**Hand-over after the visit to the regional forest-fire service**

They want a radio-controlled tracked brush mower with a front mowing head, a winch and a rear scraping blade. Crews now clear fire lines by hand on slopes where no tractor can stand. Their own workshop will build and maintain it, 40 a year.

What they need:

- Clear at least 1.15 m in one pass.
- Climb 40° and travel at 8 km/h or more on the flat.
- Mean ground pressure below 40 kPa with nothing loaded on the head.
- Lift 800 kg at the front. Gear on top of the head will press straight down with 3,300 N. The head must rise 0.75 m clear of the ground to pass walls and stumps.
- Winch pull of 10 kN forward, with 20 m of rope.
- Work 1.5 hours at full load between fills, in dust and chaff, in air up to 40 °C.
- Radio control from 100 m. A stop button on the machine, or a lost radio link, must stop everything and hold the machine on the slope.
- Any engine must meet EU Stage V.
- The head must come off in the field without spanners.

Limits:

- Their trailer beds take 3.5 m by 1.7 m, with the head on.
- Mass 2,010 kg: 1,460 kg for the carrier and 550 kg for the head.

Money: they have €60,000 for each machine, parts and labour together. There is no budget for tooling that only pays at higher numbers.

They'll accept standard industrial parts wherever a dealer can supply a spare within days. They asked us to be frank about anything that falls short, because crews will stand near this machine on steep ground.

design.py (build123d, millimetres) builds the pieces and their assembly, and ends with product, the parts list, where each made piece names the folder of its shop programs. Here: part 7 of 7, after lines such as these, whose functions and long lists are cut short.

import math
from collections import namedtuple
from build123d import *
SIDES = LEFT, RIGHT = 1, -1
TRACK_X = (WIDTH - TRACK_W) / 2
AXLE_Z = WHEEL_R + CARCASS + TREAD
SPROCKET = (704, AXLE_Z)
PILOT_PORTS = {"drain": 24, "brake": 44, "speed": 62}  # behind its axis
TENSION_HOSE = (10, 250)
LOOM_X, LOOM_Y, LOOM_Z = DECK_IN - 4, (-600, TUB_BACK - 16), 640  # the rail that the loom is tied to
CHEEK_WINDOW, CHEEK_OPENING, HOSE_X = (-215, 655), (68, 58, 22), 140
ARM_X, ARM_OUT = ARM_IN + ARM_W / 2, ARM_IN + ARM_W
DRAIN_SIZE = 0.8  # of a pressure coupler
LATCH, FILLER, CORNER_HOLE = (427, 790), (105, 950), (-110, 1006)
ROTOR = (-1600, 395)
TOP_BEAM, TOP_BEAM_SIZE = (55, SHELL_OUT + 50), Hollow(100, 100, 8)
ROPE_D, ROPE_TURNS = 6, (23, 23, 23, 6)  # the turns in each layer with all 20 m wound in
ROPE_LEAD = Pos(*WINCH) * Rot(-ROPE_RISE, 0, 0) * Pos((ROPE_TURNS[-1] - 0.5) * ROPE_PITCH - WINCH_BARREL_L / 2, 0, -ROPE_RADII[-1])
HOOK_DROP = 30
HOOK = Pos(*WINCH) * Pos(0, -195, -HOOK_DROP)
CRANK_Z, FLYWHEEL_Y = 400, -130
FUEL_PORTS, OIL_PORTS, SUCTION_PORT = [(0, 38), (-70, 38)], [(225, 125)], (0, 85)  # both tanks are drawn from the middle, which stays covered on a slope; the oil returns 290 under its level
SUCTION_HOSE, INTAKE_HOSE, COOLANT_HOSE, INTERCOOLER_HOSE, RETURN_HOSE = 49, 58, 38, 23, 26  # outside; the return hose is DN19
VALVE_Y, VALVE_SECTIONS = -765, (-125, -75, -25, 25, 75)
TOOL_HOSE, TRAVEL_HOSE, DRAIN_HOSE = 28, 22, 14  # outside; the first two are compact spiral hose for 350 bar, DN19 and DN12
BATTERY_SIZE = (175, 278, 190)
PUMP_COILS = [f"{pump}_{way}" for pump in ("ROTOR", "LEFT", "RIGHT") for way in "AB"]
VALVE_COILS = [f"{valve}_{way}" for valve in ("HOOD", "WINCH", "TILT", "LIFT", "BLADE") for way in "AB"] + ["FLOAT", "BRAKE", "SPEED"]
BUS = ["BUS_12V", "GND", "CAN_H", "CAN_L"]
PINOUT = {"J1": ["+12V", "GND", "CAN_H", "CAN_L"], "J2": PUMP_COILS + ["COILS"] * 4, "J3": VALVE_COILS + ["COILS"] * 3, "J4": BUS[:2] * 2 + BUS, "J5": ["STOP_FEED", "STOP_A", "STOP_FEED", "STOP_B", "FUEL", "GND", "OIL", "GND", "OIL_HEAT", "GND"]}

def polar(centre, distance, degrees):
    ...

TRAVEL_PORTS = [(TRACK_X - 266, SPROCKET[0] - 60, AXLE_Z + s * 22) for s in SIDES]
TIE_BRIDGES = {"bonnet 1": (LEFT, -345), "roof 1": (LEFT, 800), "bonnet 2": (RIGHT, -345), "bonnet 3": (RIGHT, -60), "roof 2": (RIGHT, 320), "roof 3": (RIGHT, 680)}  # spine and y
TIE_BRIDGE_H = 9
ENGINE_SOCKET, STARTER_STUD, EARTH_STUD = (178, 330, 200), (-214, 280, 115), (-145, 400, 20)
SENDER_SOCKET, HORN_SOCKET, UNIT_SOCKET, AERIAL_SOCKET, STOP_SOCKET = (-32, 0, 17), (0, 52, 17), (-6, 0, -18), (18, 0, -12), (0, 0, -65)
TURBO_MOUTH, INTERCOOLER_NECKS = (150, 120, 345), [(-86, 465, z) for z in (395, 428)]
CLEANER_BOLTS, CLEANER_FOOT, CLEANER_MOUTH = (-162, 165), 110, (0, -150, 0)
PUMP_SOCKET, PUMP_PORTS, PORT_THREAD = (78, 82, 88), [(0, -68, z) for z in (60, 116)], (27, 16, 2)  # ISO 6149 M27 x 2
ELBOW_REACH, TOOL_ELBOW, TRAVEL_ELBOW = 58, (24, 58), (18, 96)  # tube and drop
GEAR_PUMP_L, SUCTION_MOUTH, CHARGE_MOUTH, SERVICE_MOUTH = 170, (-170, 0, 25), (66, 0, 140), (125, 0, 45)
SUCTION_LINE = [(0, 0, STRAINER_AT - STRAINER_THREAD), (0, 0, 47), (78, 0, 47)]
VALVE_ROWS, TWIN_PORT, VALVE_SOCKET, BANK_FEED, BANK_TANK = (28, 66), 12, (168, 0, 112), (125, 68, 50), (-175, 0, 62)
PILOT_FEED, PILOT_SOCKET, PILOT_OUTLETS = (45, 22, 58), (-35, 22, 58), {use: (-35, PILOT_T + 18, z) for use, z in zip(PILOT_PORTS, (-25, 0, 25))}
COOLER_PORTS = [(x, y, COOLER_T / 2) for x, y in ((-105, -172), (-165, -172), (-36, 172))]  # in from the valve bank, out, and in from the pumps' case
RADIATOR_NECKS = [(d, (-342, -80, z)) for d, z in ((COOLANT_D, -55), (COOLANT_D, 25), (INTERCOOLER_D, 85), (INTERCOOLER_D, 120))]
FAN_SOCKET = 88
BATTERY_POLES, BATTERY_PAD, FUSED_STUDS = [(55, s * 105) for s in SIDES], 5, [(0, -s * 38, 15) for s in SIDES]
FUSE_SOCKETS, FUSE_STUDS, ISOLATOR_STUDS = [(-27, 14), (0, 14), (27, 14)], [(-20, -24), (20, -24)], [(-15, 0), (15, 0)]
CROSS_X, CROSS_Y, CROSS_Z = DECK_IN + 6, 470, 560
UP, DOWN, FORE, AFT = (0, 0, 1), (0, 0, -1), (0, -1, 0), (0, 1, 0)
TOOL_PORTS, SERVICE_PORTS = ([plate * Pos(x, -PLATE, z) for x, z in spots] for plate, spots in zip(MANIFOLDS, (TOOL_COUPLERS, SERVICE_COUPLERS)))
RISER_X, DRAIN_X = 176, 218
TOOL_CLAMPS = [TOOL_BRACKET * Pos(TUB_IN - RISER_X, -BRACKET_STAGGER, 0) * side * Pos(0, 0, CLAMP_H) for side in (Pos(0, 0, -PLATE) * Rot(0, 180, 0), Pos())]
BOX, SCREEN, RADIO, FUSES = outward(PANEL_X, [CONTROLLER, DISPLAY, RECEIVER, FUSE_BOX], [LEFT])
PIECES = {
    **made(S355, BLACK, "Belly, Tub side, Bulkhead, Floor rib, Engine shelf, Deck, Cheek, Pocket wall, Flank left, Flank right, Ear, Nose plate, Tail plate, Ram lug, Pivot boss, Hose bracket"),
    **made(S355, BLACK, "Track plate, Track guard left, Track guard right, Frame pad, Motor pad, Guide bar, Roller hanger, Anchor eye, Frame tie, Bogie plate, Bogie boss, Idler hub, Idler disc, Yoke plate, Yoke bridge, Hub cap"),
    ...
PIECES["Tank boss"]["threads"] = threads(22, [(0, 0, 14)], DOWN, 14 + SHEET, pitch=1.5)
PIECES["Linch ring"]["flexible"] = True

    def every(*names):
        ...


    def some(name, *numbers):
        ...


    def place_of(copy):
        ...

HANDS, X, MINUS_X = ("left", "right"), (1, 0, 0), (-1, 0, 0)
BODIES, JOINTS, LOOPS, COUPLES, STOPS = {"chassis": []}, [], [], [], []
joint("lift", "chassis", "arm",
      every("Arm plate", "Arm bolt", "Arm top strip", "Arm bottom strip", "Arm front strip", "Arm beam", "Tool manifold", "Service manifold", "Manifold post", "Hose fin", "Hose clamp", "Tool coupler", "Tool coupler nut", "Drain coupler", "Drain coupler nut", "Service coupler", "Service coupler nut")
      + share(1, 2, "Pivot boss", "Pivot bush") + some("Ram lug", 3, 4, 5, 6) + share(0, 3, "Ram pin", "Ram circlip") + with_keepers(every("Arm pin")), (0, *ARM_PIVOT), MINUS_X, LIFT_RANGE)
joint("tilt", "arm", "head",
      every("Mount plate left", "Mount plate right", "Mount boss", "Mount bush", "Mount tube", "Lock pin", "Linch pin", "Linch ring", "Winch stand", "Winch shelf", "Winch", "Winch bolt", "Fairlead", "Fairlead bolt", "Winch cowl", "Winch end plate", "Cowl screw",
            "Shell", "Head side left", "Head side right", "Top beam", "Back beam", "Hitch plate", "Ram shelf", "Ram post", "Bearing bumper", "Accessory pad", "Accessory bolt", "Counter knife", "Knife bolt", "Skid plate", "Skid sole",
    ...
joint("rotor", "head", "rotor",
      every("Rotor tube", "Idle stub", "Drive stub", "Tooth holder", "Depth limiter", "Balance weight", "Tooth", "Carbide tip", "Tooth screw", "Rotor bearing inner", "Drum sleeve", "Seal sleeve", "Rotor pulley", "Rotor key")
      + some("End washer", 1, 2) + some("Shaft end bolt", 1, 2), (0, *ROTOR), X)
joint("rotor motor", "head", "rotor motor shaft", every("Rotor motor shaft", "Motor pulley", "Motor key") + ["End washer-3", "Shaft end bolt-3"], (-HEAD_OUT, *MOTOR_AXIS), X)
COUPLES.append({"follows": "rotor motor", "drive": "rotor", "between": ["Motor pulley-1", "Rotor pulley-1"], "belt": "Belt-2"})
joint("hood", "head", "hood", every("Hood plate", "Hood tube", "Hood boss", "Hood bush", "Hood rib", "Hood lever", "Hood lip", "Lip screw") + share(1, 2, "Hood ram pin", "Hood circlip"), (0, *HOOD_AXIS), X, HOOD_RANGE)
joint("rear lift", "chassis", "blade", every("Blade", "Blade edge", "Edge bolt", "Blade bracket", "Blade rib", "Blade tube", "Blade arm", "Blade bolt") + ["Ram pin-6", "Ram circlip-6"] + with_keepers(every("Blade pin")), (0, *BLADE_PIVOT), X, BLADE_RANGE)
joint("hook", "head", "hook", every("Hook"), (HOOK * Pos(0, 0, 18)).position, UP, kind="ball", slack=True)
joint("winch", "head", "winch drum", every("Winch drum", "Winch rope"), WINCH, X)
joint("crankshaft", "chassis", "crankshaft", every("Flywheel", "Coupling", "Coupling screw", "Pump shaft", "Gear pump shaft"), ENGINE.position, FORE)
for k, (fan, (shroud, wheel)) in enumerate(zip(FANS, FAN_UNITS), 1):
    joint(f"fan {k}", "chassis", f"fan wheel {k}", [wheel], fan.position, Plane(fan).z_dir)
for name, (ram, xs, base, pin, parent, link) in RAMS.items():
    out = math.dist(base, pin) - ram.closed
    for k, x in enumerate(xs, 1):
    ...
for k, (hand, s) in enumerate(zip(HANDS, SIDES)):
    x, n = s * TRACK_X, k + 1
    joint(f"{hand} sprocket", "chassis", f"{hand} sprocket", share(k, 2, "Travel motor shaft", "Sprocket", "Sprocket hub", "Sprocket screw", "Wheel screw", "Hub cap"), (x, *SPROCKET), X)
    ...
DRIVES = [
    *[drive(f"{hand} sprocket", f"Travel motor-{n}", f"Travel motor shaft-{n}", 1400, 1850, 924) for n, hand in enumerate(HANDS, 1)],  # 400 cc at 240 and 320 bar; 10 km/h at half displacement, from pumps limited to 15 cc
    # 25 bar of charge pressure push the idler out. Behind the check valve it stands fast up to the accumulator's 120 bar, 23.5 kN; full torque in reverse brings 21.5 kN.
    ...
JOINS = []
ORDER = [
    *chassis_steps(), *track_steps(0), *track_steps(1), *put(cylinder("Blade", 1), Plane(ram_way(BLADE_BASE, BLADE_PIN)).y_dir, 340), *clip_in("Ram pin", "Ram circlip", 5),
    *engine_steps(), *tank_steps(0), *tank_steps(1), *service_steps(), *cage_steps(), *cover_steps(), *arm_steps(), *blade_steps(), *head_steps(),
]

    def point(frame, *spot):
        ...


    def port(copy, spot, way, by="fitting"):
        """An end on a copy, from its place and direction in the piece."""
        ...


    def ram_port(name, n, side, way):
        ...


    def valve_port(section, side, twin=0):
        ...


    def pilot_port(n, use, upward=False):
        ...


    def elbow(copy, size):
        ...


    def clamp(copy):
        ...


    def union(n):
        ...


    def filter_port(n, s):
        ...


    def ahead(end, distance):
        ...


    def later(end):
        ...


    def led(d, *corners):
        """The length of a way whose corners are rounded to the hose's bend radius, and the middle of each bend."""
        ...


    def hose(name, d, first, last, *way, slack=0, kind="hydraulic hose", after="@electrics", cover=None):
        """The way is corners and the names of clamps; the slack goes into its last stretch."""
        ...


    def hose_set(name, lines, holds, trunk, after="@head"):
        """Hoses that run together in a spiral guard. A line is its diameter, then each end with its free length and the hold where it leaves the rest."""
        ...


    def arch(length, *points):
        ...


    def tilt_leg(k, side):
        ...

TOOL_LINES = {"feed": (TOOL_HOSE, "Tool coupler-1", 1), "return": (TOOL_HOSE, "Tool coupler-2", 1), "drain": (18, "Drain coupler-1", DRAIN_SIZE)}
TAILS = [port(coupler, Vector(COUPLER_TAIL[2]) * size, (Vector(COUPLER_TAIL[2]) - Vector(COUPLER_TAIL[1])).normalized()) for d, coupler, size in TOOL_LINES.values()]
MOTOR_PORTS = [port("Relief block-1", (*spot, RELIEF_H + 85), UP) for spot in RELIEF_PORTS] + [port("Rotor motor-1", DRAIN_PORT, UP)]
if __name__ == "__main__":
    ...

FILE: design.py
    HOSES = [
        hose_set("Rotor hoses", {line: (d, (TAILS[k], (184, 206, 285)[k], "top"), (MOTOR_PORTS[k], (233, 251, 470)[k], "foot")) for k, (line, (d, coupler, size)) in enumerate(TOOL_LINES.items())},
                 *arch(855, (150, -1120, 1237), (-20, -1075, 1270), (-225, -1000, 1235), (-375, -1050, 1150), (-410, -1150, 1095), (-412, -1220, 1058))),
        hose_set("Hood hoses", {letter: (14, (port(f"Service coupler-{side + 1}", (0, -170, 0), FORE), (109, 125)[side], "top"), (ram_port("Hood", 1, side, FORE), (98, 260)[side], "foot")) for side, letter in enumerate("AB")},
                 *arch(545, (-465, -1145, 1000), (-500, -1195, 1045), (-590, -1160, 1070), (-700, -1110, 1010), (-700, -1140, 915), (-630, -1250, 880))),
        hose_set("Tilt hoses", {f"{hand} {letter}": (10, (valve_port(2, side, s), 150, "bank"), tilt_leg(k, side)) for k, (hand, s) in enumerate(zip(HANDS, SIDES)) for side, letter in enumerate("AB")},
                 {"bank": {"at": (VALVE_SECTIONS[2], -552, 565), "along": AFT}, **{f"clamp {n}": {**clamp(copy), "after": "@arm"} for n, copy in enumerate(every("Hose clamp"), 1)}},
                 ["bank", 1020, (-45, -340, 620), (-200, -225, 730), (-380, -230, 760), (-ARM_X, -340, 765), "clamp 1", 262, "clamp 2", 300, (-410, -975, 882), "clamp 3", 321, "clamp 4"], "@electrics"),
    ]
    for k, line in enumerate(("feed", "return")):
        pump, riser, z = elbow(f"Tool elbow-{2 - k}", TOOL_ELBOW), TOOL_CLAMPS[k].position, 850 - 30 * k
        HOSES.append(hose(f"Tool {line}", TOOL_HOSE, pump, later(port(f"Tool coupler-{k + 1}", (0, 45, 0), AFT)), (RISER_X, riser.Y, pump["at"].Z), f"Tool hose clamp-{k + 1}",
                          (RISER_X, riser.Y, z), (ARM_X + 3, riser.Y, z), point(TOOL_PORTS[k], 0, 165, 0), slack=20, kind="compact spiral hydraulic hose DN19"))
    pump, riser = port("Piston pump-1", (52, 0, 88), X), place_of("Drain hose clamp-1").position
    HOSES.append(hose("Tool drain", DRAIN_HOSE, pump, later(port("Drain coupler-1", (0, 45 * DRAIN_SIZE, 0), AFT)), (DRAIN_X, pump["at"].Y, CRANK_Z), riser - Vector(0, 0, 42), "Drain hose clamp-1",
                      (DRAIN_X, riser.Y, 640), (DRAIN_X + 30, -262, 800), (ARM_X, -262, 810), point(TOOL_PORTS[2], 0, 165, 0)))
    for side, letter in enumerate("AB"):
        step = 16 * side
        for k, (hand, s) in enumerate(zip(HANDS, SIDES)):
            x, y, z = TRAVEL_PORTS[side]
            pump, motor = elbow(f"Travel elbow-{2 * k + side + 1}", TRAVEL_ELBOW), {"on": f"Travel motor-{k + 1}", "by": "fitting", "at": (s * x, y, z), "out": FORE}
            HOSES.append(hose(f"Travel {hand} {letter}", TRAVEL_HOSE, {**pump, "after": "@power pack"}, motor, *[ahead(pump, 30)] * side, (s * HOSE_X, place_of(pump["on"]).position.Y + HOSE_X, z),
                              *some("Travel hose clamp", 4 * k + side + 1, 4 * k + side + 3), (s * HOSE_X, 520, z), (s * x, y - 25, z), kind="compact spiral hydraulic hose DN12", after="Pilot valve-1"))
            valve, ram = valve_port(3, side, s), ram_port("Lift", k + 1, side, AFT)
            y, z = CHEEK_WINDOW[0] + 8 - step, CHEEK_WINDOW[1] + 8 - step
            HOSES.append(hose(f"Lift {hand} {letter}", 10, valve, {**ram, "after": "Base pin-2"}, (valve["at"].X, y, valve["at"].Z), (s * 300, y, valve["at"].Z), (s * 350, y, z), (s * ARM_X, y, z), ahead(ram, 40), slack=-15))
        for section, use in enumerate(("Hood", "Winch")):
            valve, coupler = valve_port(section, side), port(f"Service coupler-{2 * section + side + 1}", (0, 30, 0), AFT)
            turn, z = ahead(valve, 442 - 32 * section - step), 880 - 36 * section + step
            HOSES.append(hose(f"{use} supply {letter}", 10, valve, later(coupler), turn, (turn.X, turn.Y, z), (coupler["at"].X, turn.Y, z), ahead(coupler, 100), slack=-20))
        coupler, winch = port(f"Service coupler-{side + 3}", (0, -170, 0), FORE), port("Winch-1", (-225, 40 * side - 20, 0), MINUS_X)
        HOSES.append(hose(f"Winch {letter}", 12, coupler, winch, ahead(coupler, 70), (-540, -1110 - step, 900), (-520, -1130 - step, 720), (-440, -1220 - step, 740), ahead(winch, 70), slack=70, after="@head"))
    for n, (hand, s) in enumerate(zip(HANDS, SIDES), 1):
        pump, ram = port("Piston pump-1", (s * 52, 15, 50), (s, 0, 0)), port(f"Tensioner-{n}", (0, -63, TENSION_HOSE[1]), AFT)  # its union is tightened from below, before the bogies go in
        HOSES.append(hose(f"Tension {hand}", 10, {**pump, "after": "@power pack"}, ram, ahead(pump, 163), (s * 215, -100, 410), (s * 215, -80, 255), (s * 205, *TENSION_HOSE), (s * TRACK_X, *TENSION_HOSE),
                          after=f"Release valve-{n}", cover="spiral"))
    for use, behind in PILOT_PORTS.items():
        HOSES.append(hose(f"Motor {use} link", 10, pilot_port(1, use), pilot_port(2, use), (0, SPROCKET[0] + behind, AXLE_Z - 20)))
        valve, motor = port("Pilot valve-1", PILOT_OUTLETS[use], AFT), pilot_port(1, use, True)
        HOSES.append(hose(f"Pilot {use}", 10, valve, motor, ahead(motor, valve["at"].Z - motor["at"].Z)))

    def leg(end, hold, *corners):
        """A line of the left side's set, from its clamp to its end."""
        return end, *led(10, SIDE_HOLDS[hold]["at"], *corners, end["at"]), hold

    SIDE_HOLDS = {"front": clamp("Travel hose clamp-9"), "rear": clamp("Travel hose clamp-10")}
    PILOT_SUPPLY, PILOT_IN, BLADE_PORTS = port("Piston pump-1", (52, 45, 50), X), port("Pilot valve-1", PILOT_FEED, UP), (ram_port("Blade", 1, 0, X), ram_port("Blade", 1, 1, FORE))
    HOSES.append(hose_set("Left side hoses", {
        "blade A": (10, leg(valve_port(4, 0), "front", (230, -100, 470), ahead(valve_port(4, 0), 440)), leg(BLADE_PORTS[0], "rear", (230, 490, 470), (170, 590, 480), (60, 598, 470), ahead(BLADE_PORTS[0], 50))),
        "blade B": (10, leg(valve_port(4, 1), "front", (230, -70, 470), (120, -190, 570), ahead(valve_port(4, 1), 380)), leg(BLADE_PORTS[1], "rear", (230, 600, 470), (60, 660, 440), ahead(BLADE_PORTS[1], 90))),
        "pilot": (10, leg(PILOT_SUPPLY, "front", (230, -70, 470), ahead(PILOT_SUPPLY, 178)), leg(PILOT_IN, "rear", (230, 470, 470), ahead(PILOT_IN, 50))),
    }, SIDE_HOLDS, ["front", 431, "rear"], "@electrics"))
    CHARGE, MOTOR_DRAIN, CASE_DRAIN = port("Piston pump-3", (-52, 45, 88), MINUS_X), port("Piston pump-1", (-52, 50, 88), MINUS_X), port("Piston pump-1", (-36, 100, 100), AFT)
    SUCTION, CHARGE_OUT, SERVICE_OUT = port("Gear pump-1", SUCTION_MOUTH, DOWN), port("Gear pump-1", CHARGE_MOUTH, X), port("Gear pump-1", SERVICE_MOUTH, DOWN)
    BANK_IN, BANK_OUT = port("Valve bank-1", BANK_FEED, AFT), port("Valve bank-1", BANK_TANK, MINUS_X)
    COOLER_IN, COOLER_OUT, COOLER_DRAIN = (port("Oil cooler-1", mouth, way) for mouth, way in zip(COOLER_PORTS, (FORE, FORE, AFT)))
    CLEAN_AIR, TURBO = port("Air cleaner-1", CLEANER_MOUTH, FORE), port("Engine-1", TURBO_MOUTH, FORE)
    TANK_OUT, DRAIN_OUT = port("Suction elbow-1", SUCTION_LINE[2], X), pilot_port(2, "drain", True)
    HOSES += [
        hose("Suction", SUCTION_HOSE, TANK_OUT, SUCTION, ahead(TANK_OUT, 55), (-195, -170, 510), (-195, -330, 485), (-190, -500, CRANK_Z), ahead(SUCTION, 60), kind="suction hose, 38 bore"),
        hose("Valve feed", 19, SERVICE_OUT, BANK_IN, ahead(SERVICE_OUT, 100), ahead(BANK_IN, 77)),
        hose("Valve return", 19, BANK_OUT, COOLER_IN, ahead(BANK_OUT, 80), (-240, -800, 720), (-125, -825, 725), ahead(COOLER_IN, 85)),
        hose("Cooler return", RETURN_HOSE, COOLER_OUT, filter_port(2, 1), ahead(COOLER_OUT, 97), ahead(filter_port(2, 1), 201)),
        hose("Tank return", RETURN_HOSE, filter_port(2, -1), union(3), ahead(filter_port(2, -1), 80), (-135, -320, 650), ahead(union(3), 105)),
        hose("Charge feed", 19, CHARGE_OUT, filter_port(1, -1), ahead(CHARGE_OUT, 130), (196, -665, 430), (196, -680, 730), ahead(filter_port(1, -1), 90)),
        hose("Charge", 19, filter_port(1, 1), CHARGE, ahead(filter_port(1, 1), 72), (-155, -420, 720), (-155, -588, 640), ahead(CHARGE, 103)),
        hose("Motor drain", DRAIN_HOSE, DRAIN_OUT, MOTOR_DRAIN, ahead(DRAIN_OUT, 216), (-230, 560, 450), *some("Drain hose clamp", 3, 2), ahead(MOTOR_DRAIN, 178)),
        hose("Case drain", RETURN_HOSE, CASE_DRAIN, COOLER_DRAIN, ahead(CASE_DRAIN, COOLER_DRAIN["at"].Z - CASE_DRAIN["at"].Z), slack=5),
        hose("Intake", INTAKE_HOSE, CLEAN_AIR, TURBO, ahead(CLEAN_AIR, 275), ahead(TURBO, 220), kind="corrugated air hose, 50 bore"),
    ]
    for n, (line, (y, z)) in enumerate(zip(("feed", "return"), FUEL_PORTS), 1):  # low on the crankcase, under the heat shield and 180 mm from the turbocharger, in fire sleeves
        engine = port("Engine-1", (130, FILLER[0] + y - FLYWHEEL_Y, 40), X)
        HOSES.append(hose(f"Fuel {line}", 10, union(n), engine, ahead(union(n), 48), ahead(engine, 48), kind="fuel hose", cover="orange sleeve"))
    COOLANT_LINES = {  # size, port on the engine, and the straights at the radiator and at the engine
        "Coolant bottom": (COOLANT_HOSE, (-60, 575, 220), 115, 110), "Coolant top": (COOLANT_HOSE, (-60, 520, 340), 130, 190),
        "Intercooler bottom": (INTERCOOLER_HOSE, INTERCOOLER_NECKS[0], 130, 250), "Intercooler top": (INTERCOOLER_HOSE, INTERCOOLER_NECKS[1], 130, 250),
    }
    for (name, (d, spot, lead, reach)), (inside, mouth) in zip(COOLANT_LINES.items(), RADIATOR_NECKS):
        neck, engine = port("Radiator-1", mouth, FORE), port("Engine-1", spot, AFT)
        HOSES.append(hose(name, d, neck, engine, ahead(neck, lead), ahead(engine, reach), kind=f"coolant hose, {inside} bore"))

    # Supply rails
    #   BAT 12 V: 70 Ah battery and the engine's 120 A alternator; a 250 A fuse to the starter and the engine's own loom, a 100 A fuse to the fuse box (87 A at most)
    #   GND: from the battery through the isolator to the engine, which is bonded to the chassis
    #   +12V, 10 A fuse: fuse box to controller J1; +3V3, 0.1 A, is made on the board
    #   COILS 12 V, 7.2 A at most: +12V through stop relays K1 and K2. Each is held through a contact of the stop button and a safety contact of the receiver (J5), and by a
    #     transistor of its own; the processor tries both at each start. COILS also feeds the engine's run input, so either stop, or a lost radio link, stops the engine
    #   BUS_12V, 3 A fuse: J4 to the receiver and the display
    #   CAN: one twisted pair from the engine's control unit by the board, the fuse box and the display to the receiver, with 120 ohms in the two end units
    # Drives and what else is switched or read
    #   travel and rotor motors: their pumps' coils, 1.2 A, on Q3 to Q8 with shunts (J2); with the coils dead the pumps centre
    #   hood, winch, tilt, lift, blade and float: valve coils, 1.2 A, on Q9 to Q19 (J3), two at a time; dead valves hold the loads
    #   track brakes and speeds: pilot coils, 0.6 A, on Q20 and Q21 (J3); dead, they vent, which sets the brakes and the low speed
    #   radiator fans 2 x 25 A, oil fans 2 x 10 A, lamps 2 x 2 A, horn 2 A, beacon 0.5 A: fused relays in the fuse box; fuel level, oil level and oil temperature: J5
    #   every ten minutes all fans run backward for fifteen seconds and blow the chaff out: both leads of an oil fan lie on changeover relays, and each radiator fan has a PWM wire

    def plug(copy, mouth, way, pins):
        return {**port(copy, mouth, way, f"Deutsch {pins}"), "row": port(copy, mouth, X if way[1] else AFT)["out"], "keyed": "coloured wedge and the length of its branch"}

    def stud_plug(copy):
        return {**port(copy, (0, 0, -14), DOWN, "M12 4"), "keyed": "the length of its branch"}

    def leads(copy, depth):
        return {**port(copy, (0, 0, -depth), DOWN, "lead"), "pitch": 2.5}

    def ring(copy, spot, out):
        return {"on": copy, "by": "ring M8", "at": point(place_of(copy), spot), "out": out, "row": {"Engine-1": MINUS_X, "Fuse box-1": MINUS_X, "Isolator-1": X}.get(copy, UP)}

    def tie(copy, at, along=AFT):
        return {"tie": copy, "at": at, "along": along}

    def bridge_ties(bundle, *names):
        bridges = dict(zip(TIE_BRIDGES, every("Tie bridge")))
        return {name: tie(bridges[name], point(place_of(bridges[name]), 0, -TIE_BRIDGE_H - bundle / 2 - 1, 0), Plane(place_of(bridges[name])).x_dir) for name in names}

    def pair(net, first, pin, last, size, amps):
        return [[net, f"{first}.{pin}", f"{last}.1", f"{size} mm2 red", amps], ["GND", f"{first}.{pin + 1}", f"{last}.2", f"{size} mm2 black", amps]]

    def can(first, pin, last, last_pin):
        return {"kind": "2x0.5 twisted pair cable", "d": 4.4, "from": first, "to": last, "cores": [[net, str(pin + k), str(last_pin + k), colour, 0.1] for k, (net, colour) in enumerate(zip(BUS[2:], ("yellow", "green")))]}

    RAIL_TIES = (700, 620, 575, 530, 485, 440, 370, 100, -60, -190, -365, -540)
    # These have no braid, so that the glands' seals close on each wire.
    GLAND_RUNS = [run for k, (ref, drop) in enumerate(zip(PINOUT, (235, 175, 175, 245, 315)), 1)
                  for run in ([ref, 104 if ref == "J1" else 89, f"gland {k}"], {"via": [f"gland {k}", drop, f"rail {k}"], "cover": "ties"})]
    MAIN_RUNS = [
        [step for k, y in enumerate(RAIL_TIES) for step in (RAIL_TIES[k - 1] - y + 0.5, f"rail {k}")][1:],
        ["rail 6", 350, "pilot"], ["rail 7", 180, "engine"], ["rail 9", 530, "fuel"],
        ["rail 8", 340, "pump 1"], ["rail 10", 280, "pump 2"], ["rail 10", 375, "pump 3"], ["rail 11", 270, "valves"], ["rail 11", 210, "horn"],
        ["rail 10", 500, "bonnet 1", 380, "lamp 1"], ["bonnet 1", 290, "fan 2"], ["bonnet 1", 420, "bonnet 2", 380, "lamp 2"], ["bonnet 2", 290, "fan 1"],
        ["bonnet 2", 330, "bonnet 3", 395, "roof 2", 215, "oil"],
        ["rail 0", 150, "receiver"], ["rail 0", 245, "fuses A"], ["rail 0", 260, "fuses B"], ["rail 0", 285, "panel", 100, "display"], ["panel", 285, "roof 1", 330, "stop"], ["roof 1", 320, "beacon"],
    ]
    HARNESSES = [
        {
            "name": "Main loom", "after": "@cage",
            "ends": {
                **{ref: {"board": "Controller board-1", "ref": ref, "out": DOWN, "fitted_in_place": True} for ref in PINOUT},
                **{f"fuses {letter}": plug("Fuse box-1", (*spot, -18), DOWN, pins) for letter, spot, pins in zip("AB", FUSE_SOCKETS, (12, 6))},
                **{f"pump {n}": plug(f"Piston pump-{n}", PUMP_SOCKET, X, 4) for n in (1, 2, 3)},
                **{f"fan {n}": plug(f"Fan shroud-{n}", (0, 0, FAN_SOCKET), UP, 2) for n in (1, 2)},
                **{name: plug(f"Level sender-{n}", SENDER_SOCKET, MINUS_X, 4) for n, name in enumerate(("fuel", "oil"), 1)},
                "valves": plug("Valve bank-1", VALVE_SOCKET, X, 12), "pilot": plug("Pilot valve-1", PILOT_SOCKET, UP, 4), "horn": plug("Horn-1", HORN_SOCKET, AFT, 2),
                "engine": plug("Engine-1", ENGINE_SOCKET, X, 4), "display": plug("Display-1", UNIT_SOCKET, DOWN, 6), "receiver": plug("Receiver-1", UNIT_SOCKET, DOWN, 8),
                "lamp 1": stud_plug("Work lamp-1"), "lamp 2": stud_plug("Work lamp-2"), "beacon": stud_plug("Beacon-1"), "stop": plug("Stop contacts-1", STOP_SOCKET, DOWN, 4),
            },
            "holds": {
                **{f"gland {n}": {"by": gland, "at": point(place_of(gland), 0, 0, 8), "along": UP} for n, gland in enumerate(["Supply gland-1", *some("Cable gland", 1, 2), "Bus gland-1", "Cable gland-3"], 1)},
                **{f"rail {k}": tie("Loom rail-1", (LOOM_X, y, LOOM_Z + (13 if y > -300 else 10))) for k, y in enumerate(RAIL_TIES)},
                **bridge_ties(10, "bonnet 1", "bonnet 2"), **bridge_ties(6, "bonnet 3", "roof 1", "roof 2"), "panel": {"at": (235, 725, 890), "along": UP},
            },
            "runs": GLAND_RUNS + [{"via": run, "cover": "braid"} for run in MAIN_RUNS],
            "wires": [
                ["+12V", "J1.1", "fuses A.1", "AWG16 red", 8.2], ["GND", "J1.2", "fuses A.2", "AWG16 black", 8.2],
                *[[net, f"J2.{k + 1}", f"pump {k // 2 + 1}.{k % 2 + 1}", "0.5 mm2 blue", 1.2] for k, net in enumerate(PUMP_COILS)],
                *[["COILS", f"J2.{6 + n}", f"pump {n}.3", "0.75 mm2 orange", 1.2] for n in (1, 2, 3)],
                *[[net, f"J3.{k + 1}", f"{('valves', 'pilot')[k // 11]}.{k % 11 + 1}", "0.5 mm2 white", (1.2, 0.6)[k // 11]] for k, net in enumerate(VALVE_COILS)],
                ["COILS", "J3.14", "valves.12", "0.75 mm2 orange", 2.4], ["COILS", "J3.15", "pilot.4", "0.75 mm2 orange", 1.2],
                *pair("BUS_12V", "J4", 1, "receiver", 0.5, 0.4), *pair("BUS_12V", "J4", 3, "display", 0.5, 0.4),
                ["COILS", "J2.10", "engine.1", "0.75 mm2 orange", 0.1], ["GND", "J4.6", "engine.2", "0.5 mm2 black", 0.1],
                *[[net, start, end, "0.75 mm2 violet", 0.1] for n, channel in ((1, "A"), (3, "B"))
                  for net, start, end in (("STOP_FEED", f"J5.{n}", f"stop.{n}"), (f"BUTTON_{channel}", f"stop.{n + 1}", f"receiver.{n + 4}"), (f"STOP_{channel}", f"receiver.{n + 5}", f"J5.{n + 1}"))],
                *pair("FUEL", "J5", 5, "fuel", 0.5, 0.1), *pair("OIL", "J5", 7, "oil", 0.5, 0.1), ["OIL_HEAT", "J5.9", "oil.3", "0.5 mm2 grey", 0.1], ["GND", "J5.10", "oil.4", "0.5 mm2 black", 0.1],
                *pair("HORN", "fuses A", 5, "horn", 0.5, 2), *pair("LAMPS", "fuses A", 7, "lamp 1", 0.75, 2), *pair("LAMPS", "fuses A", 9, "lamp 2", 0.75, 2), *pair("BEACON", "fuses A", 11, "beacon", 0.5, 0.5),
                *[[f"FAN{n}_{way}", f"fuses B.{2 * n + pin - 2}", f"fan {n}.{pin}", f"2 mm2 {colour}", 10] for n in (1, 2) for pin, way, colour in ((1, "A", "red"), (2, "B", "blue"))],
            ],
            "cables": [can("engine", 3, "J4", 7), can("J1", 3, "fuses A", 3), can("fuses B", 5, "display", 3), can("display", 5, "receiver", 3)],
        },
        {
            "name": "Fan loom", "after": "@cage",  # its plugs have size 12 contacts, for 25 A
            "ends": {name: {**end, "amps": 25, "mm2": 6} for name, end in (("fuses", plug("Fuse box-1", (*FUSE_SOCKETS[2], -18), DOWN, 6)), *[(f"fan {n + 2}", plug(f"Radiator fan shroud-{n}", (0, 0, FAN_SOCKET), UP, 4)) for n in (1, 2)])},
            "holds": {"fork": {"at": (205, 750, 820), "along": FORE}},
            "runs": [{"via": run, "cover": "braid"} for run in (["fuses", 95, "fork", 85, "fan 4"], ["fork", 410, "fan 3"])],
            "wires": [wire for n in (3, 4) for wire in pair(f"FAN{n}", "fuses", 2 * n - 5, f"fan {n}", 6, 25)] + [[f"FAN{n}_PWM", f"fuses.{n + 2}", f"fan {n}.3", "2 mm2 white", 0.1] for n in (3, 4)],
        },
        {
            "name": "Aerial lead", "after": "@cage",
            "ends": {"aerial": leads("Aerial-1", 14), "radio": {"on": "Receiver-1", "by": "SMA", "at": point(RADIO, AERIAL_SOCKET), "out": MINUS_X}},
            "holds": {**bridge_ties(3, "roof 3"), **{f"rail {k}": tie("Cross rail-1", (x, CROSS_Y - 6, CROSS_Z), X) for k, x in enumerate((-120, 190), 1)}},
            "runs": [["aerial", 290, "roof 3", 720, (-200, 570, 720), "rail 1", 311, "rail 2", 270, "radio"]],
            "cables": [{"kind": "coax RG174", "d": 2.8, "from": "aerial", "to": "radio"}],
        },
    ]

    def power_lead(name, net, first, last, ties, lengths):
        """One heavy cable, tied to the cross rail at each (x, degrees round the rod); the live ones run in conduit."""
        holds = {f"tie {k}": tie("Cross rail-1", (x, *polar((CROSS_Y, CROSS_Z), 10 if net == "GND" else 13, degrees)), X) for k, (x, degrees) in enumerate(ties, 1)}
        run = {"via": ["first", *[step for length, stop in zip(lengths, [*holds, "last"]) for step in (length, stop)]], **({"cover": "conduit 12"} if net == "BAT" else {})}
        return {"name": name, "after": "@electrics", "ends": {"first": first, "last": last}, "holds": holds, "runs": [run], "wires": [[net, "first.1", "last.1", f"35 mm2 {'black' if net == 'GND' else 'red'} flex", 87]]}

    HARNESSES += [
        power_lead("Starter lead", "BAT", ring("Battery fuse-1", FUSED_STUDS[0], X), ring("Engine-1", STARTER_STUD, AFT), [], [505]),
        power_lead("Fuse box lead", "BAT", ring("Battery fuse-1", FUSED_STUDS[1], X), ring("Fuse box-1", (*FUSE_STUDS[0], -18), (0, -1, -1)), [(-40, 60), (90, 60)], [320, 131, 495]),
        power_lead("Battery lead", "GND", ring("Battery-1", (*BATTERY_POLES[0], BATTERY_SIZE[2] + 8), FORE), ring("Isolator-1", (*ISOLATOR_STUDS[1], -40), (0, 1, -1)), [], [145]),
        power_lead("Earth lead", "GND", ring("Isolator-1", (*ISOLATOR_STUDS[0], -40), FORE), ring("Engine-1", EARTH_STUD, (0, 1, 1)), [], [640]),
        power_lead("Bonding strap", "GND", ring("Engine-1", Vector(EARTH_STUD) - Vector(4, 0, 0), AFT), ring("Earth stud-1", (0, 0, 8), FORE), [], [220]),
        power_lead("Fuse box earth", "GND", ring("Fuse box-1", (*FUSE_STUDS[1], -18), DOWN), ring("Earth stud-2", (0, 0, 8), AFT), [], [300]),
    ]
    product = {
        "name": "Radio-controlled tracked carrier with forestry mulcher",
        "yearly": 40,
        "pieces": PIECES,
        "bodies": BODIES,
        "joins": JOINS,
        "joints": JOINTS,
        "stops": STOPS,
        "loops": LOOPS,
        "couples": COUPLES,
        "drives": DRIVES,
        "rolls": {"along": FORE, "wheels": [[f"{hand} sprocket", f"Sprocket-{n}"] for n, hand in enumerate(HANDS, 1)]},
        "tools": [{"on": "Top beam-1", "at": (0, ROTOR[0] + TOP_BEAM[0], ROTOR[1] + TOP_BEAM[1]), "payload_kg": 330}],  # on top of the head: together a little over the arm's rated 800 kg
        "cables": [{"d": ROPE_D, "finish": "steel", "through": [["head", ROPE_LEAD.position, -Plane(ROPE_LEAD).y_dir], ["head", point(HOOK, 0, 16, HOOK_DROP), FORE], ["hook", point(HOOK, 0, 0, 18), DOWN]]}],  # the winch rope
        "digs": every("Blade edge", "Edge bolt", "Blade", "Blade rib"),
        "harnesses": HOSES + HARNESSES,
        "order": ORDER,
        "show": [
            {"move": {"lift": 28, "tilt": -14, "rear lift": 14, "crankshaft": 720}, "seconds": 1.5},
            {"move": {"lift": -12, "tilt": 12, "rear lift": -10, "hood": 45, "rotor": 720, "crankshaft": 1440}, "seconds": 2},
            {"move": {"roll": 900, "hood": 10, "rotor": 2880, "crankshaft": 2880}, "seconds": 3, "steady": True},
        ],
        "spec": {
            "grams": 2010000,  # carrier 1460 kg and head 550 kg
            "volts": 12,
            "loads": [{"on": "Top beam-1", "newtons": 3300, "way": DOWN}, {"on": "Winch-1", "newtons": 10000, "way": FORE}],
        },
    }
